Subject: Radio-controlled sports car that rises into a robot

Hello,

We make radio-controlled toys for children of six and over. For next season we want a sports car that stands up as a robot on one command and folds back on the next. We plan 200,000 a year.

As a car it should be at most 240 mm long, 105 mm wide and 65 mm high. As a robot it should stand at least 145 mm tall and spread at least 130 mm across the arms, with a head that doesn't show on the car. It must weigh less than 330 g, without the handset. The change should take no more than 2 seconds, and the toy must keep its form when switched off.

It must drive and spin on the spot in both forms, at 0.7 m/s or more on smooth indoor floors. It needs lights and sound, and no wire may show.

It runs on the protected 3.7 V, 600 mAh lithium cell of our other cars, 14.5 mm across and 52 mm long, with a two-pole RCY plug. Parents take the cell out and charge it on our USB lead. We expect 0.4 hours of play at an average of 4 W. It must answer our 2.4 GHz handset.

Children will lean on it. Allow for 20 N down on the robot's chest, 50 N on the tail and 5 N on an outstretched arm. If it is forced to fold it may give way, but nothing may break, and it must find its end positions again afterwards. EN 71-1 and EN IEC 62115 apply, so the cell must lie behind a cover that needs a tool.

We have our own injection and blow moulding, die casting, presses, paint shop and electronics line. Our suppliers do turned, headed, sintered, sheet-metal and rubber parts, springs, wire forms and extrusions.

Please send us a proposal.

Regards,
Product development

---

**What stays on the floor**

The toy has to drive in both forms, so I first decide which part of the car never leaves the ground. Standing the whole car on its tail would give plenty of height, but its base would then be the car's own height, 65 mm at most. With the mass about 120 mm up, it tips at 32/120 = 0.27 g. I keep the tail, chassis and feet down instead and raise only the hood, roof and doors. Motors, cell and board stay low, with 82 mm between the rear axle and the front support.

Spinning on the spot rules out a steered axle, so each rear wheel gets its own motor. The front wheels rise with the body, so a small caster between the feet carries the front in both forms. On the car, the front wheels hang 1.5 mm clear of the floor.

Two size 130 motors end to end take 50 mm, and each gear train needs another 16 mm. With the wheels that makes about 102 mm of the 105 allowed, with too little left for bodywork. I lay one motor ahead of the axle and one behind it. The second drive is then the first turned half round, from the same moulds.

Three stages of 12 to 30 teeth give 15.6:1. At 8,000 rpm the 33 mm wheels run at 512 rpm, or 0.88 m/s. A motor torque of 1 mN m gives about 12 mN m at each wheel at 80% efficiency, so the pair pushes with 1.5 N against a weight of 2.9 N.

The half axles are 2.5 mm steel. With all 50 N of a hand on one wheel, 5.7 mm outside the bearing, the stress is 285/1.53 = 186 MPa. A 2 mm axle would see 363 MPa, which I don't trust headed low-carbon steel to stand. A rib of the rear body rests on each gear case, so the load goes down beside the wheel and not through the shell.

**One motor for the rise**

Separate motors for chest, arms and head would add at least two at 17 g each, plus their gears, and use up the mass limit. One motor does it all.

If the hood were fixed to the rising torso it would end up standing on edge. I therefore make a four-bar linkage: the torso is one link, 88 mm long, the roof is the other, 95 mm, and the hood rides on both. The torso swings 96° and the hood ends only 4° from its pitch on the car. The chest pivot rises from 21.5 to 128 mm.

The robot has to stand without power. Spur gears alone would need six stages and a brake. A single-start worm has a lead angle of 4.8°, below the friction angle of 5.7° even at a friction of 0.1, so it holds. Worm, two spur stages and a toothed sector on each torso link give 24 × 3.2 × 3.18 × 3.08 = 753:1. At 25% efficiency that is 0.19 N m at the knee. I estimate the need at 0.05 N m, mostly 44 g of chest and arms at 86 mm.

**When a child folds it by force**

A self-locking worm would break something, so a clutch sits after it on the lift shaft. Nine V-shaped dogs with 29° flanks are pressed together by a spring of 2.6 N/mm, compressed by 5.8 mm to 15 N. The sliding disc passes its torque on through jaws at a radius of 5 mm. On the 4 mm hexagon of the shaft, the contact force and its friction would be more than twice as high, and the disc could bind. I estimate that the clutch holds 0.25 N m at the knee and jumps at 0.3, still to be tested. The motor's stall gives 2.5 mN m × 753 × 0.25 = 0.47, so a blocked lift slips too.

The limit cam sits on the output side of the clutch. After a slip it still shows where the body is, and the two switches on the board find both ends again.

**Doors that become arms**

Each door carries a forearm, a fist and a front wheel. To reach a 130 mm span it must move at least 18 mm outward. A straight slide of 18 mm with as much engagement left is 36 mm long. From the shut door, about 40 mm out, it would reach in to about 4 mm from the centre plane, through the links and the head. Two parallel 36 mm bars do it in little width: they swing from 16° to 88° and carry the door 26 mm out and 33 mm forward without turning it.

The chest turns 100° against the torso, and a crank on each link uses that to push a slider 12.3 mm. Its slots swing the arms, and its two noses tip up the hatch that the head hangs under. A torsion spring closes the hatch again.

With 5 N on the mirror or the fist, about 50 mm from the shoulder, the drive bar's 5 mm trunnion sees 250/12 = 21 MPa, which is low for acetal.

**Materials and making**

At 200,000 a year nearly everything is injection moulded. The shells are ABS with walls of about 1.5 mm and 0.7° of draft as a rule; slides form side holes. Gears, links and bars are acetal. The worm wheel and clutch disc are PA6, because they slide on acetal, and so are the gear cases and chest frame. The emblem is red polystyrene and the tyres are TPE. Hinge pins and axles are headed from C10C wire; the gears' dowel pins are bought. The lift shaft is headed too, with only its ring groove turned.

**Wires and supply**

One board carries the radio, controller, three motor bridges, limit switches and the car's tail light. Both wheels stalled with the speaker on draw 2.5 A, so the cell's plug, switch and fuse bear 3 A. The speaker has a smaller plug series than the motors, so the two can't be swapped. Only the lamps' lead crosses a moving joint. It runs up inside the left thigh with a loop at the knee, 37 mm long where the folded joint takes 33.

**Order of building**

The two drives and the lift are closed and tried as units. They go onto the chassis from above, then the board, leg cover, bumper and tail. The finished chest and torso are set on, and the knee pins go in from outside. The lamps' lead is laid in and plugged, then arms, doors and cell follow. For charging, one captive M2 screw in a brass insert opens the battery door.

**Against the brief**

- Car size: met, 215 × 94 × 57 mm over wing, mirrors and roof scoop, of 240 × 105 × 65 allowed.
- Robot: met, about 165 mm tall (145 asked) and 146 mm across (130 asked); the head is hidden on the car.
- Mass: 295 g of 330 by estimate; to be weighed.
- Speed: met by calculation, 0.88 m/s against 0.7. Spinning: met, with a motor for each rear wheel and a swivelling caster. Whether the robot tips when it starts or brakes has to be worked out.
- Change: met by calculation, 96° at 60°/s in 1.6 s, with 2 s allowed. Holding without power: met by calculation; to be tested with a greased worm.
- Play time: met by calculation, 2.2 Wh at 4 W gives 0.55 h for the 0.4 expected.
- Cell: fits, 14.5 × 52 mm in a bay 14.8 mm high and 54 mm long; whether its protection passes 2.5 A, and 2.8 A when the cell is full, is a question for you. Sound: met by a 23 mm speaker. Lights: met on the robot by two LEDs; on the car they face the floor, and a red LED under the board's rear edge, behind one of the bumper's slots, takes over; how well it shows has to be tried. Handset: to be tested.
- Hidden wires: met on the car. Missed on the robot, where the lamps' lead can be seen from the side, behind the torso. Both links must get a cover that hides it from their side, and these have to clear the leg cover when folded.
- 20 N on the chest: 5 mm behind the chest pivot the hood sinks 12 mm per radian of lift, so the knee sees 0.24 N m. That is so close to the 0.25 that I estimate the clutch holds that the robot may fold. The hood's rear corners sink 23 mm per radian, so there it folds at 300/23 = 13 N. Whether you allow that below 20 N is still to be asked; if not, the clutch must hold 20 × 23 = 460 N mm, which takes a spring of about 28 N and new sums for the gears. Strength is to be tested.
- 50 N on the tail and 5 N on an arm: the axle and trunnion hold by calculation (186 of about 300 MPa, 21 of about 65); the other mouldings are to be tested.
- Finding its ends after a forced fold: met in the mechanism; the firmware, and that nothing breaks, are to be tested.
- EN 71-1 and EN IEC 62115: to be tested. The cell's cover needs a tool.
- 200,000 a year: the chosen processes suit it, but the output isn't shown; cycle times and numbers of cavities have to be worked out.

One weak spot can't stay: the arms are sized for a press, not for the pull of 70 to 90 N that toy tests use, and with 90 N across the fist the trunnion would see 4500/12 = 375 MPa and snap, and the stump could cut a child. Before release the arms must be changed to come off whole before anything breaks, with nothing sharp left, yet to hold at 5 N; this may cost room under the hood and has to be tested.

The 6.5 mm caster roller and the 3.2 mm under the switch's knob suit smooth floors, not carpet. The sockets of the three motors and the lamps are alike, so a swap among them shows only in the final run. That stays open until each has a plug of its own series or key.

The model doesn't have three of the changes above yet: it still has the arms that can snap and the four like sockets, and it lacks the covers on the links.

design.py (build123d, millimetres) builds the pieces and their assembly, and ends with product, the parts list, where each made piece names the folder of its shop programs. Part 1 of 4:

FILE: design.py
"""Radio-controlled sports car that rises into a robot.

x runs across the car, -y forward and z up, with the rear axle at y = 0. Body panels are drawn where they lie on the car,
the torso as it stands on the robot, and the chest's pieces on the tilted deck that the arms swing on.
"""
import math
from functools import cache

from build123d import *


# ---------------------------------------------------------------- general sizes
WALL = 1.5
DRAFT = 0.7
SCREW_D, PILOT_D, CLEAR_D, BOSS_D = 2.3, 1.8, 2.5, 4.6  # tapping screws 2.3 x 6 and 2.3 x 8
SHORT_SCREW, LONG_SCREW = 6, 8
SEAT_T = 1.3  # what a short screw clamps, so that two diameters of it engage
PLAY, PRESS = 0.1, 0.03  # of a moulded pivot, and of a knurled pin in its bore, on the diameter
PIN_D, AXLE_D = 2, 2.5  # steel pins and the rear half axles
RUNNING_D, SNUG_D, PRESSED_D = PIN_D + PLAY, PIN_D + 0.02, PIN_D - PRESS
PIN_HEAD_D, PIN_HEAD_H = 3, 0.7
LEAD_IN = 0.3

# ---------------------------------------------------------------- wheels
WHEELBASE = 124
REAR_R, REAR_X, REAR_WIDTH = 16.5, 35, 9.6
FRONT_R, FRONT_X, FRONT_WIDTH = 14, 35, 8
REAR_AXLE, FRONT_AXLE = (0, REAR_R), (-WHEELBASE, 15.5)
FACE_R, FACE_DEPTH, SPOKES = 12, 2.6, 5

# ---------------------------------------------------------------- four-bar linkage, (y, z) on the car
LIFT_AT, CHEST_AT = (-59, 41), (-144.5, 21.5)  # ends of the torso link
ROOF_AT, COWL_AT = (-28.5, 48), (-122, 32.5)  # ends of the roof
LIFT = 96  # from car to robot

# ---------------------------------------------------------------- chest, on its deck
DECK_AT, DECK_TILT = (-131, 19.5), 7
BAR_LENGTH, BAR_HEIGHT, BAR_WIDTH, BAR_EYE = 36, 4.8, 4.2, 7
BAR_SHUT, BAR_OPEN = 16, 88  # from straight back toward the outside
DRIVE_PIVOT, GUIDE_PIVOT, PIVOT_D = (23.5, 0), (18.6, 8.8), 4
SHOULDER_D, SHOULDER_EYE, SHOULDER_FOOT = 5, 8, -6.6  # the drive bar's trunnion, which turns in a sleeve of the frame
TAIL_R, TAIL_SHUT, CAM_PIN_D = 7, 86, 3.6  # the drive bar's crank, from straight ahead toward the outside
CRANK_R, CRANK_OPEN, CRANK_PIN_D = 8, 48, 3.4  # the lift link's crank, forward of straight down
SLIDER_Z, SLIDER_T = 4.9, 1.8
LINK_X, LINK_T, TRUNNION_D = 8.6, 2.8, 4.4  # the chest turns on a trunnion of each lift link
FRAME_X, FRAME_T = 11.7, 2.6
HATCH_AT, HATCH_OPEN = (1.7, 10.5), 90
FRAME_SCREW, NOSE_SCREW = (23, -18), (19.5, -27.5)
SHELF_Z, SHELF_T = -0.1, 1.4

# ---------------------------------------------------------------- base
FLOOR_Z, FLOOR_TOP, FLOOR_X = 4, 5.5, 31.5
SILL_Z = 6.7
BODY_SCREWS, POST_TOP, POST_D = ((33.5, -27.5), (27, 27)), 27, 7.6
SHIN_SCREW, PLINTH_SCREW, PLINTH_TOP = (18.2, -71), (25.9, -44.4), 27.4
WING_SCREW, WING_SEAT, WING_BOSS = (9.5, 24), 44.3, 38.6


# ================================================================ sketch and feature helpers
def spot(axis, a, b, t):
    """The point t along an axis, at (a, b) in the other two coordinates."""
    return Vector(*{"x": (t, a, b), "y": (a, t, b), "z": (a, b, t)}[axis])


def polar(centre, r, angle):
    return centre[0] + r * math.cos(math.radians(angle)), centre[1] + r * math.sin(math.radians(angle))


def bearing(a, b):
    return math.degrees(math.atan2(b[1] - a[1], b[0] - a[0]))


def turned(point, centre, angle):
    return polar(centre, math.dist(point, centre), bearing(centre, point) + angle)


def meet(a, ra, b, rb):
    """The point ra from a and rb from b, to the left of the line from a to b."""
    d = math.dist(a, b)
    return polar(a, ra, bearing(a, b) + math.degrees(math.acos((ra * ra + d * d - rb * rb) / (2 * ra * d))))


def across(half):
    """A whole outline from its +x half."""
    return [*half, *[(-p[0], *p[1:]) for p in reversed(half) if p[0]]]


def rect(a0, a1, b0, b1, r=0):
    return [(a, b, r) if r else (a, b) for a, b in ((a0, b0), (a1, b0), (a1, b1), (a0, b1))]


def inset(corners, d):
    """The outline moved inward by d, with mitred corners."""
    ring = [Vector(p[0], p[1]) for p in corners]
    turn = math.copysign(1, sum(p.cross(q).Z for p, q in zip(ring, ring[1:] + ring[:1])))
    out = []
    for i, p in enumerate(ring):
        m, n = (Vector(0, 0, turn).cross(v).normalized() for v in (p - ring[i - 1], ring[(i + 1) % len(ring)] - p))
        q = p + (m + n) * (d / (1 + m.dot(n)))
        out.append((q.X, q.Y, *corners[i][2:]))
    return out


def sketch(axis, corners, t=0):
    """A flat outline square to an axis. A corner (a, b, r) is rounded."""
    ring, ends, edges = [spot(axis, p[0], p[1], t) for p in corners], [], []
    for i, p in enumerate(ring):
        u, v = (ring[i - 1] - p).normalized(), (ring[(i + 1) % len(ring)] - p).normalized()
        r, half = sum(corners[i][2:]), math.radians(u.get_angle(v)) / 2
        ends.append((p + u * (r / math.tan(half)), p + (u + v).normalized() * (r / math.sin(half) - r), p + v * (r / math.tan(half))) if r else (p,))
    for a, b in zip(ends, ends[1:] + ends[:1]):
        edges += [Edge.make_three_point_arc(*a)] if len(a) == 3 else []
        edges += [Edge.make_line(a[-1], b[0])] if (a[-1] - b[0]).length > 1e-6 else []
    return Face(Wire(edges))


def belt(axis, circles, t=0):
    """The outline drawn tight round circles (a, b, r), listed anticlockwise."""
    ways = [bearing(p, q) - math.degrees(math.acos((p[2] - q[2]) / math.dist(p[:2], q[:2]))) for p, q in zip(circles, circles[1:] + circles[:1])]
    edges = []
    for i, c in enumerate(circles):
        on = lambda circle, angle: spot(axis, *polar(circle, circle[2], angle), t)
        edges.append(Edge.make_three_point_arc(on(c, ways[i - 1]), on(c, ways[i - 1] + (ways[i] - ways[i - 1]) % 360 / 2), on(c, ways[i])))
        edges.append(Edge.make_line(on(c, ways[i]), on(circles[(i + 1) % len(circles)], ways[i])))
    return Face(Wire(edges))


def drawn(face, way, draft):
    """A sketch extruded by a vector; its sides lean in by the draft."""
    solid = Solid.extrude(face, way)
    sides = [f for f in solid.faces() if abs(f.normal_at().dot(way.normalized())) < 0.5]
    return solid.draft(sides, Plane(face.center(), z_dir=way), draft) if draft else solid


def pad(axis, corners, start, end, draft=DRAFT):
    return drawn(sketch(axis, corners, start), spot(axis, 0, 0, end - start), draft)


def lobe(axis, circles, start, end, draft=DRAFT):
    return drawn(belt(axis, circles, start), spot(axis, 0, 0, end - start), draft)


def post(axis, at, d, start, end, draft=DRAFT):
    """A round boss or hole, d across at its start."""
    seat, long = Plane(spot(axis, *at, start), z_dir=spot(axis, 0, 0, end - start)), abs(end - start)
    return Solid.make_cone(d / 2, d / 2 - long * math.tan(math.radians(draft)), long, seat) if draft else Solid.make_cylinder(d / 2, long, seat)


def bore(axis, at, d, mouth, floor, lead=LEAD_IN, draft=0):
    """A hole with a lead-in at its mouth."""
    way, deep = math.copysign(1, floor - mouth), abs(floor - mouth)
    rim = [(0, 0), (d / 2 + lead, 0), (d / 2, lead), (d / 2 - deep * math.tan(math.radians(draft)), deep), (0, deep)]
    seat = Plane(spot(axis, *at, mouth), z_dir=spot(axis, 0, 0, way))
    return Solid.revolve(Face(Wire.make_polygon([seat.from_local_coords((r, 0, t)) for r, t in rim])), 360, Axis(seat.origin, seat.z_dir))


def peg(at, d, foot, top):
    """An upright pivot with a lead-in at its end."""
    way = math.copysign(1, top - foot)
    return post("z", at, d, foot, top - way * LEAD_IN, 0).fuse(post("z", at, d, top - way * LEAD_IN, top, 40))


def pilot(axis, at, mouth, floor):
    """The cored hole for a tapping screw."""
    return bore(axis, at, PILOT_D + 0.05, mouth, floor, draft=0.6)


def block(x0, x1, y0, y1, z0, z1):
    return Solid.make_box(x1 - x0, y1 - y0, z1 - z0, Plane((x0, y0, z0)))


def facets(ring):
    """One face through the points if they lie in a plane, else triangles."""
    middle = sum(ring, Vector()) / len(ring)
    normal = sum(((p - middle).cross(q - middle) for p, q in zip(ring, ring[1:] + ring[:1])), Vector()).normalized()
    if all(abs((p - middle).dot(normal)) < 1e-7 for p in ring):
        return [Face(Wire.make_polygon(ring))]
    fan = [(ring[0], ring[1], ring[2]), (ring[0], ring[2], ring[3])] if len(ring) == 4 else [(middle, p, q) for p, q in zip(ring, ring[1:] + ring[:1])]
    return [Face(Wire.make_polygon(three)) for three in fan]


def faceted(*rings):
    """A flat-faced loft through rings of as many points."""
    rings = [[Vector(*p) for p in ring] for ring in rings]
    sides = [[a[i - 1], a[i], b[i], b[i - 1]] for a, b in zip(rings, rings[1:]) for i in range(len(a))]
    return Solid(Shell([face for ring in (rings[0], rings[-1], *sides) for face in facets(ring)]))


def ridge(profile, x0, x1, draft=DRAFT, foot=None):
    """A side profile (y, z) from x0 to x1 at the height foot; both cheeks lean in above it."""
    foot = min(p[1] for p in profile) if foot is None else foot
    lean = math.tan(math.radians(draft))
    return faceted([(x0 + (z - foot) * lean, y, z) for y, z in profile], [(x1 - (z - foot) * lean, y, z) for y, z in profile])


def both(*solids):
    """Each feature with its mirror image on the other side of the car."""
    return [s for solid in solids for s in (solid, solid.mirror(Plane.YZ))]


def skin(rows, crowns, depth=0):
    """A panel's body, lofted along the car, depth under its surface. A row is y, the height on the centre line, and the (x, z) at which
    each crease crosses it; crowns say how far each strip between two creases bulges, as a share of its width."""
    sections = []
    for k, (y, top, *half) in enumerate(rows):
        fore, aft = rows[max(k - 1, 0)], rows[min(k + 1, len(rows) - 1)]
        line = lambda row: [Vector(0, row[0], row[1]), *(Vector(x, row[0], z) for x, z in row[2:])]
        points, runs = line(rows[k]), [b - a for a, b in zip(line(fore), line(aft))]
        handles = [Vector(half[0][0] / 2, y, top)]
        handles += [(a + b) / 2 + Vector(a.Z - b.Z, 0, b.X - a.X) * 2 * crown for a, b, crown in zip(points[1:], points[2:], crowns)]

        def sunk(point, run, *ways):
            normals = [Vector(-w.Z, 0, w.X).normalized() for w in ways]
            sinks = [depth * math.hypot(1, n.dot(run) / run.Y) for n in normals]
            m, n = normals[0], normals[-1]
            if m.dot(n) > 0.9:
                return point - (m + n) * ((sinks[0] + sinks[-1]) / 2 / (1 + m.dot(n)))
            return point - Vector(sinks[0] * n.Z - sinks[-1] * m.Z, 0, sinks[-1] * m.X - sinks[0] * n.X) / (m.X * n.Z - m.Z * n.X)

        knots = [sunk(p, runs[i], *([p - handles[i - 1]] if i else []), *([handles[i] - p] if i < len(handles) else [])) for i, p in enumerate(points)]
        bends = [h + (knots[i] - points[i] + knots[i + 1] - points[i + 1]) / 2 for i, h in enumerate(handles)]
        flip = lambda p: Vector(-p.X, p.Y, p.Z)
        edges = [Edge.make_bezier(flip(knots[1]), Vector(0, y, 2 * knots[0].Z - knots[1].Z), knots[1])]
        edges += [Edge.make_bezier(knots[i], bends[i], knots[i + 1]) for i in range(1, len(bends))]
        edges += [Edge.make_line(knots[-1], flip(knots[-1]))]
        edges += [Edge.make_bezier(flip(knots[i + 1]), flip(bends[i]), flip(knots[i])) for i in range(len(bends) - 1, 0, -1)]
        sections.append(Wire(edges))
    return Solid.make_loft(sections)


def one(shape):
    """The main solid of a cut or a union."""
    return max(shape.solids(), key=lambda s: s.volume)


# ================================================================ the linkage worked out
DECK = Plane((0, *DECK_AT), x_dir=(1, 0, 0), z_dir=(0, *polar((0, 0), 1, 90 + DECK_TILT)))


def on_deck(y, z):
    return turned((y - DECK_AT[0], z - DECK_AT[1]), (0, 0), -DECK_TILT)


def to_deck(solid):
    return solid.moved(DECK.location.inverse())


def from_deck(solid):
    return solid.moved(DECK.location)


def swung(at, angle):
    """A turn about a pin that lies across the car."""
    return Location((0, *at)) * Location((0, 0, 0), (angle, 0, 0)) * Location((0, -at[0], -at[1]))


def linkage(lift):
    """Where the chest's two pins are, how far the chest has pitched and how far the roof has risen, at a lift."""
    chest = turned(CHEST_AT, LIFT_AT, -lift)
    cowl = meet(chest, math.dist(CHEST_AT, COWL_AT), ROOF_AT, math.dist(ROOF_AT, COWL_AT))
    return chest, cowl, bearing(chest, cowl) - bearing(CHEST_AT, COWL_AT), bearing(COWL_AT, ROOF_AT) - bearing(cowl, ROOF_AT)


CHEST_UP, COWL_UP, PITCH, ROOF_RISE = linkage(LIFT)
CHEST_PIN, COWL_PIN = on_deck(*CHEST_AT), on_deck(*COWL_AT)
CRANK_PIN_OPEN = polar(CHEST_PIN, CRANK_R, -90 - CRANK_OPEN)
CRANK_PIN_SHUT = turned(CRANK_PIN_OPEN, CHEST_PIN, LIFT + PITCH)
STROKE = CRANK_PIN_SHUT[0] - CRANK_PIN_OPEN[0]
BAR_SWING = BAR_OPEN - BAR_SHUT
CAM_PIN_SHUT = polar(DRIVE_PIVOT, TAIL_R, TAIL_SHUT - 90)
CAM_PIN_OPEN = turned(CAM_PIN_SHUT, DRIVE_PIVOT, -BAR_SWING)
CAM_SLOT = (CAM_PIN_SHUT[0], CAM_PIN_SHUT[1] - STROKE), CAM_PIN_OPEN
WRISTS_SHUT = [polar(pivot, BAR_LENGTH, 90 - BAR_SHUT) for pivot in (DRIVE_PIVOT, GUIDE_PIVOT)]
WRISTS_OPEN = [polar(pivot, BAR_LENGTH, 90 - BAR_OPEN) for pivot in (DRIVE_PIVOT, GUIDE_PIVOT)]


# ================================================================ hood, lamps, hatch, splitter and head
HOOD = [  # centre, edge of the ridge, its foot, valley, crest of the fender, shoulder, foot
    (-180, 14.2, (1.6, 13.9), (6, 13), (25, 9), (27.5, 9.2), (29.5, 6), (30, -2)),
    (-169, 21.8, (3.8, 21.3), (9, 20.2), (25.6, 17.4), (28.2, 18.4), (31.6, 13.5), (32.4, -2)),
    (-158, 28.4, (7.4, 27.6), (12, 25.6), (25.6, 24.3), (28.6, 26.2), (34.8, 20), (35.8, -2)),
    (-147, 33.1, (9.6, 32.2), (13.6, 29.9), (25.6, 29.5), (31, 31.6), (37.7, 25.8), (38.9, -2)),
    (-136, 35.4, (10.2, 34.9), (14.4, 33.3), (26.6, 33), (33.6, 35.4), (40, 30.6), (41.2, -2)),
    (-124, 36.6, (10.4, 36.4), (15, 36), (28, 36), (35.3, 37.8), (41.2, 34.6), (42.3, -2)),
    (-112, 37.6, (10.4, 37.6), (15, 37.5), (29, 37.6), (35.4, 38.1), (40.9, 34), (42.1, -2)),
    (-100, 38, (10.4, 38), (15, 37.9), (29.6, 37.8), (35, 37.5), (40.2, 32.6), (41.4, -2)),
]
HOOD_CROWNS = (0, 0.02, -0.03, 0.1, 0)
LIP = [(0, -177), (9, -174.8), (18, -170.3), (26.8, -163.6)]
MOUTH_DEPTH, MOUTH_X, HOOD_FOOT = 3.6, 26.8, 7
LIP_Z, BLADE_Z, BLADE_T = (14.7, 15.6, 17.6, 19.4), (11.9, 12.4, 13.2, 14.3), 1.2  # the lip's underside and the blade, at each corner of the lip
FANG = [(27.6, -168), (30.8, -168), (36.6, -159.6), (48, -140)]
FANG_SLOPE = [(-167.4, 6), (-164.8, 17.5), (-162.3, 23), (-157, 29)]
COWL = [(0, -128, 36.3), (10, -127, 36.2), (20, -123.4, 36.2), (28.4, -117.8, 37), (32.4, -110, 37.8), (33.6, -103.4, 37.8)]  # the windscreen's foot
FRONT_ARCH = [(-142.6, -5), (-142.2, 22), (-138.6, 28.3), (-131.6, 32.4), (-123.4, 34.2), (-120.4, 34.2), (-116, 32.2), (-112.4, 29.4), (-105.4, 34), (-95, 34), (-95, -5)]
HATCH = [(9, 5), (8.6, -23.2), (6, -25.9)]
HATCH_RIDGE = [(0, -16), (4, -3), (7.4, -3), (6.6, -9), (1.2, -21)]
HOOD_VENT = [(24.4, -15.2), (23.4, -18.8), (18.8, -23.4), (13.2, -26), (16.6, -21.8), (21.2, -17)]
HOOD_VENT_OPENING = [(20.3, -18.6), (20.3, -21.4), (18.5, -23.1), (14.8, -24.8), (17, -22)]
LAMP = [(36.8, -137.6, 32.4), (35, -137.8, 34), (28.9, -156.6, 27), (28.6, -165.6, 14), (31.8, -165, 14.6), (34, -158.8, 20.8), (37, -143, 29.4)]
LAMP_WAY, LAMP_SUNK, LAMP_PROUD = Vector(0.42, -0.57, 0.71).normalized(), 0.28, 1
FIN = [(8.2, 16.6), (12.9, HOOD_FOOT)]  # the two tusks in the mouth, from the lip to the splitter
PILLAR_X = (20.2, 23)
KEEPER_X = (19.4, 27)  # ribs that hold the slider down


def lip_line(back=0):
    return [(x, y + back) for x, y in LIP]


@cache
def hood_body(depth=0):
    """The hood's outside, or what lies depth under it, on the car."""
    plan = inset(across([*LIP, *FANG, (48, -90)]), depth)
    slope = [(y + depth * 1.1, z - depth * 0.3) for y, z in FANG_SLOPE]
    fang = pad("x", [(slope[0][0], -9), slope[0], (*slope[1], 12), (*slope[2], 12), slope[3], (-190, 40), (-190, -9)], MOUTH_X - 0.3, 50, 0)
    return one((skin(HOOD, HOOD_CROWNS, depth) & pad("z", plan, 0, 45, 0)).cut(*both(fang)))


@cache
def hood_room(depth=WALL + 0.1):
    """The hollow under the hood, which ends behind the mouth."""
    wall = [*lip_line(MOUTH_DEPTH), (MOUTH_X + depth, LIP[-1][1] + MOUTH_DEPTH), (MOUTH_X + depth + 0.2, -190)]
    return one(hood_body(depth).cut(faceted(*[[(x + math.copysign(grow, x) * (abs(x) > MOUTH_X), y, z) for x, y in across(wall)] for z, grow in ((-5, 0), (45, 0.6))])))


def mouth(past=0.3, spare=0):
    """The opening under the lip; it widens toward the front."""
    rings = []
    for back, grow in ((MOUTH_DEPTH + past, spare), (-46, spare + 1)):
        top = [(x + grow * (x == MOUTH_X), y + back, z + grow) for (x, y), z in zip(LIP, LIP_Z)]
        rings.append((top, [(x, y, -40) for x, y, z in top]))
    bays = [faceted(*[[top[i], top[i + 1], foot[i + 1], foot[i]] for top, foot in rings]) for i in range(len(LIP) - 1)]
    return one(bays[0].fuse(*bays[1:], *[bay.mirror(Plane.YZ) for bay in bays]))


def grille():
    """Blade, pillars and tusks in the mouth."""
    ends = [(x + 0.88 * (x == MOUTH_X), y + 0.67 * (x == MOUTH_X), z) for (x, y), z in zip(LIP, BLADE_Z)]
    line = [(-x, y, z) for x, y, z in ends[:0:-1]] + ends
    rise = (MOUTH_DEPTH - 0.2) * math.tan(math.radians(DECK_TILT))
    blade = faceted(*[[(x, y + 0.2, z), (x, y + 0.2, z + BLADE_T), (x, y + MOUTH_DEPTH, z + rise + BLADE_T + 0.06), (x, y + MOUTH_DEPTH, z + rise - 0.06)] for x, y, z in line])
    ahead = pad("z", across([*lip_line(MOUTH_DEPTH), (MOUTH_X, -190)]), 0, 30, 0)
    pillar = pad("y", rect(*PILLAR_X, 14, 19.2), -161, -165.4) & ahead
    (x0, z0), (x1, z1) = FIN
    tusk = faceted([(x0 - 0.7, -174.6, z0), (x0 + 1, -174.2, z0), (x1 + 1, -175.4, z1), (x1 - 0.7, -175.8, z1)],
                   [(x0 - 0.8, -166, z0), (x0 + 2.6, -166, z0), (x1 + 3.4, -166, z1 - 0.1), (x1 - 0.8, -166, z1 - 0.1)]) & ahead
    return [blade, *both(one(pillar), one(tusk))]


def hood_underside():
    """All that lies under the hood's rim and in its wheel arches."""
    return [block(-70, 70, -210, -80, -30, HOOD_FOOT), *both(pad("x", FRONT_ARCH, 31, 70, 0))]


def lamp_seat(side=1):
    """A lamp's own axes; z is the way it is put on."""
    out = Vector(side * LAMP_WAY.X, LAMP_WAY.Y, LAMP_WAY.Z)
    return Plane((side * LAMP[2][0], *LAMP[2][1:]), x_dir=Vector(1, 0, 0) - out * out.X, z_dir=out)


def lamp_zone(grow=0, low=-11):
    flat = [tuple(lamp_seat().to_local_coords(Vector(*p)))[:2] for p in LAMP]
    return pad("z", inset(flat, -grow), low, 6, 0).moved(lamp_seat().location)


def make_hood():
    cowl = [(x, on_deck(y, z)[0]) for x, y, z in COWL]
    with BuildPart() as hood:
        add(to_deck(hood_body()))
        add([to_deck(s) for s in both(one(lamp_zone().cut(hood_body(LAMP_SUNK))))], mode=Mode.SUBTRACT)
        add([to_deck(hood_room()), to_deck(mouth())], mode=Mode.SUBTRACT)
        add([to_deck(s) for s in grille()])
        add([to_deck(s) for s in hood_underside()], mode=Mode.SUBTRACT)
        inside = [post("z", at, BOSS_D, SHELF_Z, 16, -DRAFT) for at in (FRAME_SCREW, NOSE_SCREW)]
        inside += [pad("z", rect(x - 0.5, x + 0.5, -13, 8), SLIDER_Z + SLIDER_T + 0.15, 20, -DRAFT) for x in KEEPER_X]
        add(both(*[one(s & to_deck(hood_body(WALL / 2))) for s in inside]))
        add(both(pilot("z", FRAME_SCREW, SHELF_Z, 7), pilot("z", NOSE_SCREW, SHELF_Z, 5.8)), mode=Mode.SUBTRACT)
        add(pad("z", across([*cowl, (35.4, cowl[-1][1] - 0.4), (45, cowl[-1][1] - 5.6), (45, 50)]), 0, 30, 0), mode=Mode.SUBTRACT)
        add(pad("z", inset(across([(HATCH[0][0], 8), *HATCH[1:]]), -0.5), 6, 30, 0), mode=Mode.SUBTRACT)
        add(both(one(pad("z", HOOD_VENT, 0, 30, 0).cut(to_deck(hood_body(0.5))))), mode=Mode.SUBTRACT)
        add(both(pad("z", HOOD_VENT_OPENING, 5, 30, 0)), mode=Mode.SUBTRACT)
    return hood.part


def make_lamp_left():
    with BuildPart() as lamp:
        add(one((lamp_zone(-0.1) & hood_body(-LAMP_PROUD)).cut(hood_body(LAMP_SUNK - 0.08))).moved(lamp_seat().location.inverse()))
    return lamp.part


def other_side(piece):
    with BuildPart() as mirrored:
        add(piece)
        mirror(about=Plane.YZ, mode=Mode.REPLACE)
    return mirrored.part


def make_lamp_right():
    return other_side(make_lamp_left())


HATCH_LUG_X, HATCH_HUB_R, FINGER, FINGER_R = (6.2, 8.2), 2.2, 5.6, 0.8
FINGER_ROOT_R = 1.6  # each finger widens towards its hub, on the flank away from the slider
HATCH_LUG = [(HATCH_AT[0] - HATCH_HUB_R - 0.1, HATCH_AT[1]), (HATCH_AT[0] + HATCH_HUB_R + 0.2, HATCH_AT[1]), (HATCH_AT[0] + HATCH_HUB_R + 0.1, 20), (HATCH_AT[0] - 5, 20)]
NECK_SCREW, NECK_FRONT, NECK_T = 3.3, 7.2, 1.3  # along the hatch from its pin, and square to it
WIRE_D, COIL_R, COIL_PITCH, COILS, SPRING_LEGS = 0.35, 2.5, 0.38, 4.46, (5, 4.8)  # the hatch's spring, which is wound tighter as the head rises
COIL_X, COIL_START, SPRING_PEG = 9.4, -83.6, 2  # it sits on the left hub, and bears on a peg at the finger's tip


def hatch_shell():
    return one(to_deck(hood_body()).cut(to_deck(hood_body(WALL))) & pad("z", across([(5.8, HATCH[0][1]), (5.8, 3.9), (HATCH[0][0], 3.9), *HATCH[1:]]), 6, 30, 0))


def make_hatch():
    y, z = HATCH_AT
    seat, screw = z - NECK_FRONT + NECK_T, (0, y - NECK_SCREW)
    root = polar(HATCH_AT, FINGER_ROOT_R - FINGER_R, -HATCH_OPEN / 2 - 90)
    under = to_deck(hood_body(WALL / 2))
    with BuildPart() as hatch:
        add(hatch_shell())
        add(one((pad("z", across(HATCH_RIDGE), 6, 30, 0) & to_deck(hood_body(-0.5))).cut(under)))
        hung = [post("z", screw, BOSS_D - 0.4, seat, 20, -0.55)]
        hung += [pad("z", rect(-0.5, 0.5, y - 11, y - NECK_SCREW), z - 3, 20, -0.55)]  # rib that the head is clocked on
        hung += both(faceted(*[[(x - (w - z) / 100, v, w) for v, w in HATCH_LUG] for x in (HATCH_LUG_X[0], HATCH[0][0] + 0.1)]))
        add([one(s & under) for s in hung])
        add(both(post("x", HATCH_AT, 2 * HATCH_HUB_R, HATCH_LUG_X[0], FRAME_X - 0.2, 0), pad("x", rect(y, HATCH_LUG[1][0], z - 1.4, z), *HATCH_LUG_X, 0),
                 lobe("x", [(*root, FINGER_ROOT_R), (*polar(HATCH_AT, FINGER, -HATCH_OPEN / 2), FINGER_R)], *HATCH_LUG_X, 0)))
        add(post("x", polar(HATCH_AT, FINGER, -HATCH_OPEN / 2), 2 * FINGER_R, HATCH_LUG_X[1], HATCH_LUG_X[1] + SPRING_PEG, 0))
        add([*both(bore("x", HATCH_AT, RUNNING_D, FRAME_X - 0.2, 5)), pilot("z", screw, seat, seat + 7.6)], mode=Mode.SUBTRACT)
    return hatch.part


HEAD = [  # height above the hatch's pin, half width, front
    (7.6, 3.6, 10.4), (9.6, 5.3, 12.4), (12.6, 6.4, 13.4), (16, 6.7, 13.7), (19, 6.5, 13), (21.4, 5.2, 10.8), (23.2, 2.4, 7)]
HEAD_BACK = 0.6  # ahead of the hatch's pin
HEAD_RELIEF = [  # half outlines (x, height) with how far each stands out
    ([(0, 16), (0.9, 18.4), (1.2, 21.4), (0.7, 22.6), (0, 22.6)], 1.6),  # crest
    ([(1.8, 19), (3.2, 18.2), (3.5, 20.4), (2.6, 22), (1.8, 22.2)], 1.4),  # horn
    ([(3.9, 18), (5.7, 17.8), (5.7, 19.2), (4.2, 21)], 0.9),  # temple
    ([(0, 13), (1.2, 13.2), (5.8, 16), (5.4, 17), (3.4, 17), (1.6, 17.8), (0.7, 15.6), (0, 15.2)], 1.2),  # brow
    ([(2.2, 12.9), (4.2, 12.8), (5.3, 14.8)], 0.5),  # eye
    ([(3, 11.9), (4.2, 10), (5.6, 12.6), (4.6, 12)], 0.9),  # cheek
    ([(0, 8), (2.4, 8.3), (3.4, 9.8), (1.9, 11.8), (0.8, 11.9), (0, 12.5)], 1.4),  # mask
]
MASK_SLOTS = (-1.3, 0, 1.3)


@cache
def head_body(depth=0):
    """The helmet as it stands, about the hatch's pin: open at the back, widest there."""
    rows = [(z + depth * (k == 0) - depth * (k == len(HEAD) - 1) - depth * 0.5 * (k == len(HEAD) - 2), x - depth * (0.7 if k in (0, len(HEAD) - 1) else 1), y - depth) for k, (z, x, y) in enumerate(HEAD)]
    back, sections = -HEAD_BACK + 2.5 * abs(depth), []
    for k, (z, x, y) in enumerate(rows):
        tip = {0: 0.03, len(rows) - 1: -0.05}.get(k, 0)
        at = lambda a, b: Vector(a, b, z - tip * b)
        edges = [Edge.make_bezier(at(s * (x + 0.04 * back), back), at(s * x * 0.98, -y * 0.62), at(s * x * 0.72, -y * 0.86), at(0, -y)) for s in (1, -1)]
        sections.append(Wire([edges[0], edges[1].reversed(), Edge.make_line(edges[1] @ 0, edges[0] @ 0)]))
    return Solid.make_loft(sections)


def make_head():
    seat = NECK_T - NECK_FRONT
    with BuildPart() as head:
        add(head_body())
        for half, high in HEAD_RELIEF:
            outlines = [across(half)] if half[0][0] == 0 else [half, [(-x, z) for x, z in half]]
            add([one(pad("y", o, -4, -18) & head_body(-high)) for o in outlines])
        add([one(pad("y", rect(x - 0.2, x + 0.2, 8.9, 10.8), -8, -18, 0).cut(head_body(-1))) for x in MASK_SLOTS], mode=Mode.SUBTRACT)
        add(both(pad("y", [(5.6, 11.6), (7.5, 12.4), (7.5, 16.8), (5.8, 18)], -HEAD_BACK, -6.5, 1)))  # ears
        add(pad("y", [(-3.4, 5.4), (3.4, 5.4), (3, 8.6), (-3, 8.6)], seat, -NECK_FRONT + 0.1, 0))
        add(pad("y", rect(-3.1, 3.1, 7, 8.6), seat, -HEAD_BACK))
        add(pad("y", rect(-7.2, 7.2, 0.7, 5.9, 0.4), seat, -NECK_FRONT, 0))
        add(head_body(1.2), mode=Mode.SUBTRACT)
        add([post("y", (0, NECK_SCREW), CLEAR_D, 0, -9, 0), pad("y", rect(-0.7, 0.7, 6, 10), 0, -3.2, 0)], mode=Mode.SUBTRACT)
    return head.part


SPLITTER = [(0, -176), (10, -175), (12, -176.4), (17, -175, 20), (29, -169, 20), (38.6, -160.8), (41, -144), (33, -144), (29, -153), (15, -153.5), (14, -162.5), (0, -163.5)]
SPLITTER_Z = HOOD_FOOT - WALL
WINGLET = [(-160.6, 0), (-159.6, 6.4), (-154, 11.4), (-151.5, 10.6), (-144.4, 2.4), (-144.2, 0)]


def make_splitter():
    cap = SHELF_Z - SHELF_T
    with BuildPart() as splitter:
        add(to_deck(drawn(sketch("z", across(SPLITTER), SPLITTER_Z), DECK.z_dir * (WALL - 0.04), 0)))
        edge = lambda y, z, inward: (38.5 + (y + 160.8) / 7 - inward + z * (0.032 if inward else -0.005), y, SPLITTER_Z + 0.5 + z)
        add(both(to_deck(faceted([edge(y, z, 0) for y, z in WINGLET], [edge(y, z, 1.5) for y, z in WINGLET]))))
        screen = [(x * 1.03, y + MOUTH_DEPTH + 1.8, z + 0.4 - x / 20) for (x, y), z in zip(LIP, LIP_Z)]  # closes the mouth from behind
        line = [(-x, y, z) for x, y, z in screen[:0:-1]] + screen
        lean = lambda z, side: (z - HOOD_FOOT + 0.5) * (math.tan(math.radians(DECK_TILT)) - side * 0.016)
        add(to_deck(faceted(*[[(x, y, HOOD_FOOT - 0.5), (x, y - lean(z, 1), z), (x, y + 1.7 - lean(z, -1), z), (x, y + 1.7, HOOD_FOOT - 0.5)] for x, y, z in line])))
        add(both(one(post("z", NOSE_SCREW, POST_D - 0.4, cap, -14, -DRAFT).cut(to_deck(block(-50, 50, -190, -130, -10, SPLITTER_Z + 0.5))))))
        add(both(post("z", NOSE_SCREW, 4.8, cap - 1.3, -16, -DRAFT), post("z", NOSE_SCREW, CLEAR_D, 0, -5, 0)), mode=Mode.SUBTRACT)
    return splitter.part


# ================================================================ roof
ROOF = [  # centre, edge of the roof, top of the side window, its foot
    (-134, 33.3, (30, 30.6), (32, 28.6), (36, 21)),
    (-118, 41.2, (27.3, 38.5), (29.6, 36.6), (36, 26.5)),
    (-101, 48.7, (24.5, 46.2), (27.3, 44.1), (36, 33)),
    (-84, 54.2, (22, 52.2), (25.4, 49.8), (36, 34.4)),
    (-67, 56.2, (21.8, 54.1), (25.3, 51.6), (36, 35.8)),
    (-50, 55.6, (21.8, 53.7), (25.3, 51.1), (36, 38.4)),
    (-34, 54.2, (21.4, 52.6), (24.8, 49.8), (36, 38)),
    (-17, 52.2, (21, 51), (24.2, 48), (36, 37)),
]
ROOF_CROWNS = (0.08, 0.04)
ROOF_SILL = [(-140, 28), (-122, 33.6), (-118, 35.4), (-111, 37.9), (-86, 39.3), (-48, 43.4), (-10, 43.4), (-10, 20), (-140, 20)]
ROOF_TAIL = [(33.4, -47.8), (30.7, -47), (25, -41.4), (19.6, -34), (19.6, -20.1)]  # the rear body's edge round the roof
ROOF_END, ROOF_GAP = -22.3, 0.7
WINDSCREEN = [(0, -126.2), (9.6, -125.3), (19.2, -121.8), (26, -117.2), (23.6, -101), (21.2, -84.4), (0, -85.6)]
SIDE_WINDOWS = [[(29.5, -108), (31.3, -96.4), (27.2, -96), (27.6, -100.5)], [(31.4, -95.2), (31.9, -86), (31.5, -55.4), (25.9, -53.6), (25.8, -84), (26.9, -94.8)],
                [(31.4, -54.6), (31.4, -51), (26.6, -45.4), (26, -52.8)]]
SCOOP_MOUTH, SCOOP_SILL = [(3.4, -58), (2.4, -53.4)], 56.1
WIPERS = [[(-22, -117.6), (-22, -116.6), (-4, -122), (-1, -127), (-2.2, -127), (-4.7, -122.9)], [(-2, -120.8), (-2, -119.8), (14, -120.6), (17, -124), (15.7, -124), (13.5, -121.6)]]
PANE_SUNK = 0.4
ROOF_LUG_X, ROOF_PIN_X, ROOF_PIN_LENGTH = FRAME_X + 1.1, 21.6, 12  # each pin is pressed through one rib and bottoms in the next
FIN_T = 1.4


@cache
def roof_body(depth=0):
    return skin(ROOF, ROOF_CROWNS, depth)


def roof_lugs():
    """The eye at the front and the double rib at the rear, before they are trimmed to the skin."""
    (y, z), (v, w) = COWL_AT, ROOF_AT
    front = [(y, z, 2.5), (y + 6, z + 9, 1), (y - 1.7, z + 9, 1)]
    inner, outer = ([(v, w, 2.8), (v + 5, w + 1.2, 1.2), (v + 5.3, w + 8, 1), (v - long - 3, w + 9, 1), (v - long, w + 2.4, 1.5)] for long in (7.6, 13))
    return [one(lobe("x", circles, 0, 20, 0) & pad("z", rect(x + 0.05, x + LINK_T - 0.05, -140, -10), circles[0][1] - 3, 60, -0.55)) for circles, x in ((front, LINK_X), (inner, LINK_X), (outer, ROOF_LUG_X))]


def make_roof():
    front = [(x - ROOF_GAP * (x > 30), y + ROOF_GAP) for x, y, z in COWL]
    tail = [(x - ROOF_GAP * (x < 22), y - ROOF_GAP - 0.3) for x, y in ROOF_TAIL[:-1]]
    with BuildPart() as roof:
        add(roof_body())
        panes = [one(pad("z", across(WINDSCREEN), 30, 60, 0).cut(*[pad("z", w, 30, 60, 0) for w in WIPERS])), *both(*[pad("z", w, 30, 60, 0) for w in SIDE_WINDOWS])]
        add([one(p.cut(roof_body(PANE_SUNK))) for p in panes], mode=Mode.SUBTRACT)
        add(faceted([(-5.6, -57, 54), (5.6, -57, 54), (4.2, -55, 57.2), (-4.2, -55, 57.2)], [(-6, -20, 51), (6, -20, 51), (3.6, -20, 53.6), (-3.6, -20, 53.6)]))  # air scoop
        add(pad("z", across(SCOOP_MOUTH), SCOOP_SILL, 60, 0), mode=Mode.SUBTRACT)
        add(ridge([(-50, 55), (-47, 56.6), (-20, 56.5), (-20, 52)], -FIN_T / 2 - 0.1, FIN_T / 2 + 0.1, 2))
        add([roof_body(WALL), pad("x", ROOF_SILL, -50, 50, 0)], mode=Mode.SUBTRACT)
        add(pad("z", across([*front, (tail[0][0], -90), *tail, (tail[-1][0], ROOF_END)]), 20, 70, 0), mode=Mode.INTERSECT)
        add(both(*[one(lug & roof_body(WALL / 2)) for lug in roof_lugs()]))
        add(both(bore("x", COWL_AT, RUNNING_D, LINK_X + LINK_T, 5), bore("x", ROOF_AT, PRESSED_D, ROOF_LUG_X + LINK_T, ROOF_PIN_X - ROOF_PIN_LENGTH)), mode=Mode.SUBTRACT)
    return roof.part


# ================================================================ doors
DOOR = [  # centre, two points over the door, shoulder, waist, scallop, sill, foot
    (-118, 42, (29, 41), (35.5, 37.3), (41.2, 31.6), (42.2, 24), (42.4, 15.4), (42.6, 11.3), (42.5, 3)),
    (-100, 43, (29, 42), (35.4, 38), (40.6, 31.9), (41.1, 24), (40.8, 15.2), (41.7, 11.3), (41.5, 3)),
    (-82, 45, (29, 44), (35.3, 39.8), (40, 33.3), (39.8, 24.4), (39.1, 15.2), (40.9, 11.3), (40.7, 3)),
    (-62, 47.4, (29, 46.4), (35.3, 42), (39.3, 35.1), (39, 25), (38.5, 15.6), (40.7, 11.5), (40.9, 3)),
    (-44, 49.4, (29, 48.4), (35.2, 43.9), (38.7, 36.4), (38.6, 26), (38.3, 16), (40.6, 12), (40.8, 3)),
]
DOOR_CROWNS = (0, 0.04, -0.01, 0, 0, 0)
JAMB = [(-48, 46), (-47.6, 36), (-58.4, 15.5), (-60.4, 12.4), (-61, 0)]  # the seam behind the door
DOOR_EDGE = [(-61.9, 7.6), (-103, 7.6), (-106, 11), (-106.8, 19), (-108.8, 25), (-111.7, 28.7, 0.8), (-104.8, 33.2), (-102.5, 36), (-102.3, 37.6), (-86, 39.2), (-49, 43.2, 1)]
MIRROR = [(38.4, 1.2, 1.4, 41.6), (40.2, 2, 2.6, 41.5), (43.8, 1.8, 2.3, 41.1), (46, 1.3, 1.5, 40.7), (47, 0.6, 0.7, 40.5)]  # x, half depth, half height, z
MIRROR_Y, STALK_T, DOOR_TOP_X = -95, 3.2, 34.6
ARM_X, ARM_T = 32.7, 1.5  # the forearm's plate
DOOR_SCREWS, DOOR_SEAT = ((-101, 13.6), (-87.6, 19.4)), 32.1  # from inside, through the forearm
DOOR_REST = (-86, 12.6)  # a third post of the door, which bears on the forearm
DOOR_SEAM = 1.1
TONGUE, TONGUE_X = [(-60.8, 17.3), (-60.8, 10.9), (-62.9, 10.9), (-65.2, 15.7), (-65.2, 17.3)], 33.1  # drops into the sill as the door shuts
WRIST_T = 1.5


@cache
def door_body(depth=0):
    return skin(DOOR, DOOR_CROWNS, depth)


def make_door_left():
    with BuildPart() as door:
        add(door_body())
        add(door_body(WALL), mode=Mode.SUBTRACT)
        add(pad("x", [*DOOR_EDGE, *[(y - DOOR_SEAM, z) for y, z in JAMB[1:-1]]], DOOR_TOP_X, 50, 0), mode=Mode.INTERSECT)
        add(pad("y", [(36.8, 35.8), (38, 35.2), (41.2, 39.9), (39.6, 40.6), (35, 38.1)], MIRROR_Y - STALK_T / 2, MIRROR_Y + STALK_T / 2, 0))
        sections = []
        for x, deep, high, z in MIRROR:
            with BuildSketch(Plane((x, MIRROR_Y, z), x_dir=(0, 1, 0), z_dir=(1, 0, 0)), mode=Mode.PRIVATE) as section:
                RectangleRounded(2 * deep, 2 * high, 0.7 * min(deep, high))
            sections.append(section.sketch)
        loft(sections, ruled=True)
        (x, y), (u, v), high = *WRISTS_SHUT, BAR_HEIGHT + PLAY / 2
        shelf = pad("x", rect(y - 3.4, v + 3, high, high + WRIST_T + 0.2), 44, u - 1, 0.55) & pad("z", [(46, y - 3.8), (x - 1, y - 3), (u - 0.8, v - 1), (u - 0.8, v + 4), (46, v + 4)], 0, 12, 0)
        gussets = [pad("x", rect(at - 0.7, at + 0.7, high + 0.5, 16), 44, u - 1, 0.55) & pad("y", [(reach, high + 1), (46, high + 1), (46, high + 10.5)], 0, 60, 0) for reach, at in ((x - 1.4, y - 1.4), (u + 0.6, v + 1.4))]
        bosses = [post("x", at, BOSS_D, DOOR_SEAT + SEAT_T, 45, -DRAFT) for at in DOOR_SCREWS] + [post("x", DOOR_REST, 2.4, ARM_X + ARM_T, 45, -DRAFT)]
        bosses += [pad("x", rect(TONGUE[-1][0] + 0.1, TONGUE[0][0] - 0.1, TONGUE[-2][1], TONGUE[0][1] - 0.1), TONGUE_X, 45, -0.55)]
        add([one(s & door_body(WALL / 2)) for s in (*map(from_deck, map(one, (shelf, *gussets))), *bosses)])
        add(ridge(TONGUE, TONGUE_X - 0.55, TONGUE_X + 0.55, -1.5))
        add([pilot("x", at, DOOR_SEAT + SEAT_T, DOOR_SEAT + SHORT_SCREW + 0.6) for at in DOOR_SCREWS], mode=Mode.SUBTRACT)
    return door.part


def make_door_right():
    return other_side(make_door_left())


FIST = [(-132.4, 11.2, 1), (-129, 9.6), (-120, 10.2), (-118.4, 12), (-118.4, 19.6), (-121, 21.2), (-129.4, 21.2), (-132.4, 19.8, 1)]
FIST_X = (29.7, 34.2)
FOREARM = [(-120, 11.4), (-110, 11.8), (-106, 9.8), (-82, 10.4), (-82, 26), (-103, 24), (-108, 19.4), (-120, 19)]
WRIST_GUSSETS = ((28, 35.6), (29, 33))
FRONT_PIN_LENGTH = 8.9  # it bottoms in the wheel, which sets the end play


def make_forearm_left():
    low = -PLAY / 2
    (x, y), (u, v) = WRISTS_SHUT
    with BuildPart() as arm:
        add(pad("x", FIST, FIST_X[1], FIST_X[0], 2))
        add(pad("x", FOREARM, ARM_X, ARM_X + ARM_T, 0).cut(from_deck(block(20, 50, 0, 70, low - 0.5, 30))))
        add([pad("x", [(y0, 12.4), (y0 + 1.6, 12.4), (y0 + 2.4, 18.6), (y0 + 0.8, 18.6)], ARM_X + 0.1, ARM_X - 1.8, 8) for y0 in (-116.5, -113, -109.5)])  # cuff
        add(pad("x", [(-105, 12.6), (-86, 13), (-85, 18.6), (-101, 17.6), (-104, 16)], ARM_X + 0.1, ARM_X - 1.4, 20))  # bracer
        add(pad("x", [(-124, 10.6), (-113.5, 8.2), (-116, 11.9), (-124, 12)], FIST_X[1], FIST_X[0] + 1, 1))  # thumb
        add([pad("x", [(-133, z - 0.5), (-131.9, z), (-133, z + 0.5)], 28, FIST_X[1] + 1, 1) for z in (13.2, 15.5, 17.8)], mode=Mode.SUBTRACT)  # between the fingers
        add(pad("x", inset([p[:2] for p in FIST], 1.5), FIST_X[1], FIST_X[0] + 2.2, 2), mode=Mode.SUBTRACT)
        add(post("x", FRONT_AXLE, BOSS_D, FIST_X[0] + 2, FRONT_X - 0.2))
        add([post("x", FRONT_AXLE, RUNNING_D, 20, 40, 0), post("x", FRONT_AXLE, 4, 20, FIST_X[0] + 0.9, 0)], mode=Mode.SUBTRACT)
        add([from_deck(pad("x", rect(y - 3.2, v + 3, low - WRIST_T - 0.3, low), ARM_X + ARM_T / 2, end, 0.55)) for end in (u - 2.8, x + 2.8)])
        add([from_deck(pad("x", rect(at - 0.7, at + 0.7, -12, low - 1), ARM_X, u - 2, 0.55) & pad("y", [(reach, low - 1), (ARM_X, low - 1), (ARM_X, -12)], 0, 60, 0)) for reach, at in WRIST_GUSSETS])
        add([from_deck(peg(at, PIVOT_D, low - 0.5, BAR_HEIGHT)) for at in WRISTS_SHUT])
        add([post("x", at, BOSS_D + 2.2, ARM_X + 0.1, DOOR_SEAT, 0) for at in DOOR_SCREWS])
        add([hole for at in DOOR_SCREWS for hole in (post("x", at, CLEAR_D, 20, 40, 0), post("x", at, BOSS_D + 0.2, DOOR_SEAT, 29, 0), bore("x", at, BOSS_D + 0.1, ARM_X + ARM_T, DOOR_SEAT + SEAT_T, 0.2))], mode=Mode.SUBTRACT)
    return arm.part


def make_forearm_right():
    return other_side(make_forearm_left())


# ================================================================ rear body, engine grille, wing and bumper
REAR = [  # spine, its edge, valley, buttress, inner and outer edge of the gutter, crest of the fender, shoulder, foot
    (-68, 55.4, (4.5, 55.1), (10, 54.2), (22.5, 53.4), (33.6, 43.6), (35.6, 40), (37.6, 36.4), (39.2, 31), (39.9, 0)),
    (-49, 55.2, (4.5, 54.8), (10, 53.6), (22.5, 52.8), (33.8, 42.6), (36.2, 39), (38.6, 35.6), (40.4, 31.6), (41.2, 0)),
    (-32, 54.4, (4.4, 53.8), (9.8, 51.4), (21, 51.6), (33.6, 38), (37, 36.2), (39.6, 35.8), (41.7, 33), (42.6, 0)),
    (-15, 52.8, (4.2, 52.2), (9.4, 48.4), (18.4, 49.4), (29.8, 39.4), (33.2, 39.1), (37.6, 39.6), (42.6, 35.4), (43.5, 0)),
    (2, 50, (4, 49.4), (9, 45.2), (16.2, 46.3), (25.5, 41.6), (28.9, 41.5), (36.5, 42.3), (43, 36.4), (43.9, 0)),
    (19, 46.4, (3.6, 46), (7.4, 42.7), (14.6, 43.4), (22, 42.2), (28, 42.2), (36.4, 43.1), (42.2, 35), (43.1, 0)),
    (37, 43.4, (3.2, 43.1), (6.6, 41.2), (14, 41.6), (21, 41), (27, 41), (34.8, 41.6), (40, 33), (40.9, 0)),
]
REAR_CROWNS = (0, 0, 0.01, 0, 0.02, 0.09, 0)

TAIL, TAIL_Z, TAIL_LEAN = [(0, 33.6), (30, 32.2), (41.6, 27.6), (52, 20)], 33.3, 0.24
REAR_UNDERSIDE = [(-90, SILL_Z), (-18.3, SILL_Z), (-17.9, 19.5), (-15.2, 27), (-7.5, 34), (8, 34.4), (13.2, 30), (16.6, 22.7), (27.4, TAIL_Z), (70, TAIL_Z), (70, -20), (-90, -20)]
JAMB_X = ROOF_TAIL[1][0]
SIDE_SCOOP = [(36.9, -45, 12.3), (50, -47, 12.3), (50, -75, 12.3), (38.7, -75, 12.3)], [(35.22, -27, 46), (50, -29.25, 46), (50, -75, 46), (38.1, -75, 46)]
TOP_SCOOP = [(25.6, -23.6, 40.8), (40, -28, 40.8), (40, -41, 41.4), (33.6, -41, 41.4)], [(24.2, -22, 53), (40, -26.4, 53), (40, -41, 53), (32.9, -41, 53)]
FENDER_VENT = [(31.4, 2), (36.6, 5), (36.2, -7.4)]
LOUVRES = ((-18.6, 49), (-6, 46.7), (6.6, 44.4))
SILL_TAB = [(-66.4, SILL_Z - 3), (-66, 12), (-57, 17), (-57, SILL_Z - 3)]
SILL_TAB_ROOM = [(-64.9, SILL_Z - 3), (-64.7, 9.5), (-59, 9.5), (-58.6, 14.3), (-52.5, 15.3), (-52.5, SILL_Z - 3)]
SILL_POCKET = [(10.8, 32.35, 33.85, -63.6), (11.8, 32.2, 34.1, -64.6), (15.4, 31.6, 36.2, -65.4), (19, 31.5, 36.3, -65.5)]  # z, inner and outer side, front: a funnel for the door's tongue
DRIVE_REST_X, DRIVE_REST_Z = 28.4, 36.5  # a rib stands on each drive case, close to its wheel
SILL_BAND, SILL_PROUD = [(-58.6, 0), (-58.6, 11.4), (-42, 12.2), (-17, 12.6), (-17, 0)], 0.5
JAMB_CHANNEL, JAMB_CHANNEL_X = [(-48.8, 32.8), (-56.2, 18.8), (-56.2, 25), (-48.8, 40)], (32, 35.2)
GUTTER = [(0, 30.6), (28.4, 29.4), (28.8, 19), (29.6, 2), (33.7, -14), (37.2, -28.6), (33.9, -28.6), (30.1, -14), (25.8, 2), (23, 10), (13, 17.6), (0, 17.6)]
GRILLE_T, GRILLE_GAP = 1.4, 0.15


@cache
def rear_skin(depth=0):
    return skin(REAR, REAR_CROWNS, depth)


@cache
def rear_body(depth=0):
    """The rear body's outside, or what lies depth under it."""
    tail = [faceted(*[[(x, y - (z - TAIL_Z) * TAIL_LEAN - depth * 1.1, z) for x, y in across([*TAIL, (52, 60)])] for z in (-5, 60)])]
    jamb = [pad("x", [(JAMB[0][0] + depth + 1, 60), *[(y + depth * 1.1, z) for y, z in JAMB[1:]], (JAMB[-1][0] + depth, -5), (-80, -5), (-80, 60)], -60, 60, 0)]
    scoops = [faceted(*rings).moved(Location((-1.25 * depth, 1.25 * depth, -1.3 * depth))) for rings in (SIDE_SCOOP, TOP_SCOOP)]
    return one(rear_skin(depth).cut(*tail).cut(*jamb).cut(*both(scoops[0])).cut(*both(scoops[1])))


def sill_tab_room(grow=0):
    return ridge(inset(SILL_TAB_ROOM, -grow), JAMB_X - 2.5, 35.5 + grow, 1)


def sill_pocket():
    return faceted(*[[(x, y, z) for x, y in rect(x0, x1, front, -60.5 + z / 40)] for z, x0, x1, front in SILL_POCKET])


def pin_seat(width, floor, low=30):
    """The outline (y, z) of an open slot that a pin of the roof lies in."""
    y, z = ROOF_AT
    flare = abs(low - floor) * math.tan(math.radians(DRAFT))
    return [(y - width / 2 - flare, low), (y - width / 2, floor, width / 2 - 0.1), (y + width / 2, floor, width / 2 - 0.1), (y + width / 2 + flare, low)]


def roof_bay():
    return pad("z", across([(JAMB_X, -80), *ROOF_TAIL[1:]]), -10, 70, 0)


def fin_relief():
    """Room for the roof's fin as it swings back"""
    return pad("x", [(-23, 44), (-16.8, 44), (-17.2, 50), (-18.2, 53.6), (-20.2, 57.2), (-23, 57.2)], -1.3, 1.3, 0)


def make_rear_body():
    with BuildPart() as body:
        add(rear_body())
        add(both(one(pad("z", FENDER_VENT, 36, 50, 0).cut(rear_skin(0.45)))), mode=Mode.SUBTRACT)
        add(both(pad("x", JAMB_CHANNEL, *JAMB_CHANNEL_X, 0)), mode=Mode.SUBTRACT)
        add(both(ridge(SILL_TAB, JAMB_X - 1, 37, 1), faceted(*WING_PAD), one(rear_skin().moved(Location((SILL_PROUD, 0, 0))) & pad("x", SILL_BAND, 38, 50, 0))))
        add(ridge([(-21, 51), (-21, 56.5), (16.6, 55.2), (17, 45)], -FIN_T / 2 - 0.2, FIN_T / 2 + 0.2, 1.5))
        add(both(*[faceted([(7, y, z - 1), (16.4 - k, y, z - 1), (16.4 - k, y + 10.4, z - 3), (7, y + 10.4, z - 3)], [(7.4, y + 2.4, z + 1.1), (15 - k, y + 0.8, z + 1.3), (15 - k, y + 10, z - 1.3), (7.4, y + 10, z - 1.5)]) for k, (y, z) in enumerate(LOUVRES)]))
        add([rear_body(WALL)], mode=Mode.SUBTRACT)
        add([*both(sill_tab_room(), sill_pocket()), pad("x", REAR_UNDERSIDE, -60, 60, 0)], mode=Mode.SUBTRACT)
        add([roof_bay(), fin_relief(), *both(pad("z", inset(WING_TAB, -0.02), 36, 45, 0))], mode=Mode.SUBTRACT)
        seats = (POST_TOP, POST_TOP + WALL)  # the bumper's tabs lie under the rear pair
        bosses = [post("z", at, BOSS_D, z, 48, -DRAFT) for at, z in zip(BODY_SCREWS, seats)] + [post("z", WING_SCREW, POST_D - 0.4, WING_BOSS - SEAT_T, 48, -DRAFT)]
        v, w = ROOF_AT
        bosses += [pad("z", rect(DRIVE_REST_X - 0.6, DRIVE_REST_X + 0.6, -7, 7), DRIVE_REST_Z, 48, -DRAFT), pad("z", rect(ROOF_TAIL[-1][0] + 0.1, ROOF_PIN_X + 1.4, v - 2.4, v + 2.4), w - 1, 54, -DRAFT)]
        add(both(*[one(boss & rear_body(WALL / 2)) for boss in bosses]))
        add(pad("x", pin_seat(RUNNING_D + PLAY, w + RUNNING_D / 2), -ROOF_PIN_X - 0.3, ROOF_PIN_X + 0.3, 0), mode=Mode.SUBTRACT)  # keeps the roof's pins down and in
        add(both(*[pilot("z", at, z, z + 7.4) for at, z in zip(BODY_SCREWS, seats)], post("z", WING_SCREW, CLEAR_D, 35, 40, 0), post("z", WING_SCREW, BOSS_D, WING_BOSS, 46, -DRAFT)), mode=Mode.SUBTRACT)
    return body.part


def over_deck(rise):
    return rear_skin().moved(Location((0, 0, rise)))


def make_engine_grille():
    with BuildPart() as grille_:
        add(pad("z", across(GUTTER), 30, 55, 0) & over_deck(GRILLE_GAP + GRILLE_T))
        add(both(post("z", WING_SCREW, POST_D, 41, WING_SEAT, 2)))
        add([over_deck(GRILLE_GAP), *both(post("z", WING_SCREW, BOSS_D + 0.1, 35, 50, 0))], mode=Mode.SUBTRACT)
    return grille_.part


WING = [(0, 27.6, 37.6, 53.4), (14, 27, 37, 53.2), (17, 26.4, 36.4, 52.2), (38.8, 24, 34.6, 50.4)]  # x, leading and trailing edge, height at the leading edge
WING_RISE, WING_T = 1.2, 1.3
END_PLATE, END_PLATE_X = [(14.4, 43.4), (22.4, 42.6), (31, 46.4), (35.4, 52), (33.6, 53.4), (25.6, 53.4)], 39
WING_TAB = rect(END_PLATE_X - 0.62, END_PLATE_X + 0.62, 16.4, 21.4)  # each end plate is cemented into its fender
WING_STRUT = [(17.8, WING_SEAT + 0.4), (20.2, WING_SEAT + 0.4), (20.4, WING_SEAT), (27.4, WING_SEAT), (27.5, 53), (26.6, 52.9), (19.4, 48)]
WING_STAY = [(27.2, WING_SEAT), (28.6, WING_SEAT), (33.4, 54), (27.3, 52.8)]  # the strut under the blade
WING_KEEL = [(17.6, 48.6), (27.4, 46.9), (27.5, 53.3), (17.7, 53.3)]  # carries the fin down to the deck
WING_TAIL = [(27.2, 47), (29.6, 46.7), (33.6, 54), (27.3, 53)]  # the keel under the blade
WING_PAD = [(34, 4, 36.5), (41.9, 4, 36.5), (41, 25, 36.5), (34, 25, 36.5)], [(36, 15.2, 42.9), (40.8, 15.2, 42.9), (40.8, 22.6, 42.3), (36, 22.6, 42.3)]  # the crest of each fender
WING_FIN = [(17.9, 55.1), (17.7, 53), (30, 52.4), (36, 53.6), (38.2, 55.6), (30, 55.2)]


def make_wing():
    stations = [(-x, *rest) for x, *rest in WING[:0:-1]] + WING
    with BuildPart() as wing:
        add(faceted(*[[(x, a, z), (x, a + 2, z + 0.9), (x, b, z + WING_RISE + 0.6), (x, b, z + WING_RISE - 0.4), (x, a + 2, z + 0.9 - WING_T - 0.2), (x, a, z - 1)] for x, a, b, z in stations]))
        add(both(ridge(END_PLATE, END_PLATE_X - 0.7, END_PLATE_X + 0.7, -0.55), ridge(WING_STRUT, WING_SCREW[0] - 0.85, WING_SCREW[0] + 0.85, 0.55), ridge(WING_STAY, WING_SCREW[0] - 0.65, WING_SCREW[0] + 0.65, -0.55)))
        add(both(pad("z", WING_TAB, 43.8, 39.2, 0.55)))
        add([ridge(WING_FIN, -FIN_T / 2, FIN_T / 2, 0), ridge(WING_KEEL, -FIN_T / 2 - 0.15, FIN_T / 2 + 0.15, 0.55), ridge(WING_TAIL, -0.6, 0.6, -0.55)])
        add(both(post("z", WING_SCREW, 5.8, WING_SEAT, WING_SEAT + 1.1, 30), post("z", WING_SCREW, BOSS_D - 0.1, WING_SEAT, WING_BOSS)))
        add(both(pilot("z", WING_SCREW, WING_BOSS, WING_BOSS - SEAT_T + SHORT_SCREW + 0.8)), mode=Mode.SUBTRACT)
    return wing.part


BUMPER = [  # z, half width, rear corner, rear face at the corner and on the centre line
    (13.1, 42.2, 26.4, 33, 34.2), (26, 42.4, 32.4, 36, 37.2), (32.9, 41.2, 27.8, 32.2, 33.6)]
BUMPER_FRONT = [(18, 5), (18.2, 23.6), (27.6, 32.8), (27.7, 40), (0, 40), (0, 5)]
VENTS_X = (3, 9, 15)  # slots in the tail


def bumper_body(depth=0):
    rings = []
    for k, (z, x, corner, side, centre) in enumerate(BUMPER):
        tip = (0.02, 0, -0.02)[k]
        half = [(0, centre - depth * 1.2), (30, side - depth * 1.2), (x - depth - 0.4, corner - depth * 1.4), (x - depth, 14 - depth)]
        rings.append(across([(a, b, z + depth * (1, 0, -1)[k] + tip * (b - 37)) for a, b in half]))
    return faceted(*rings)
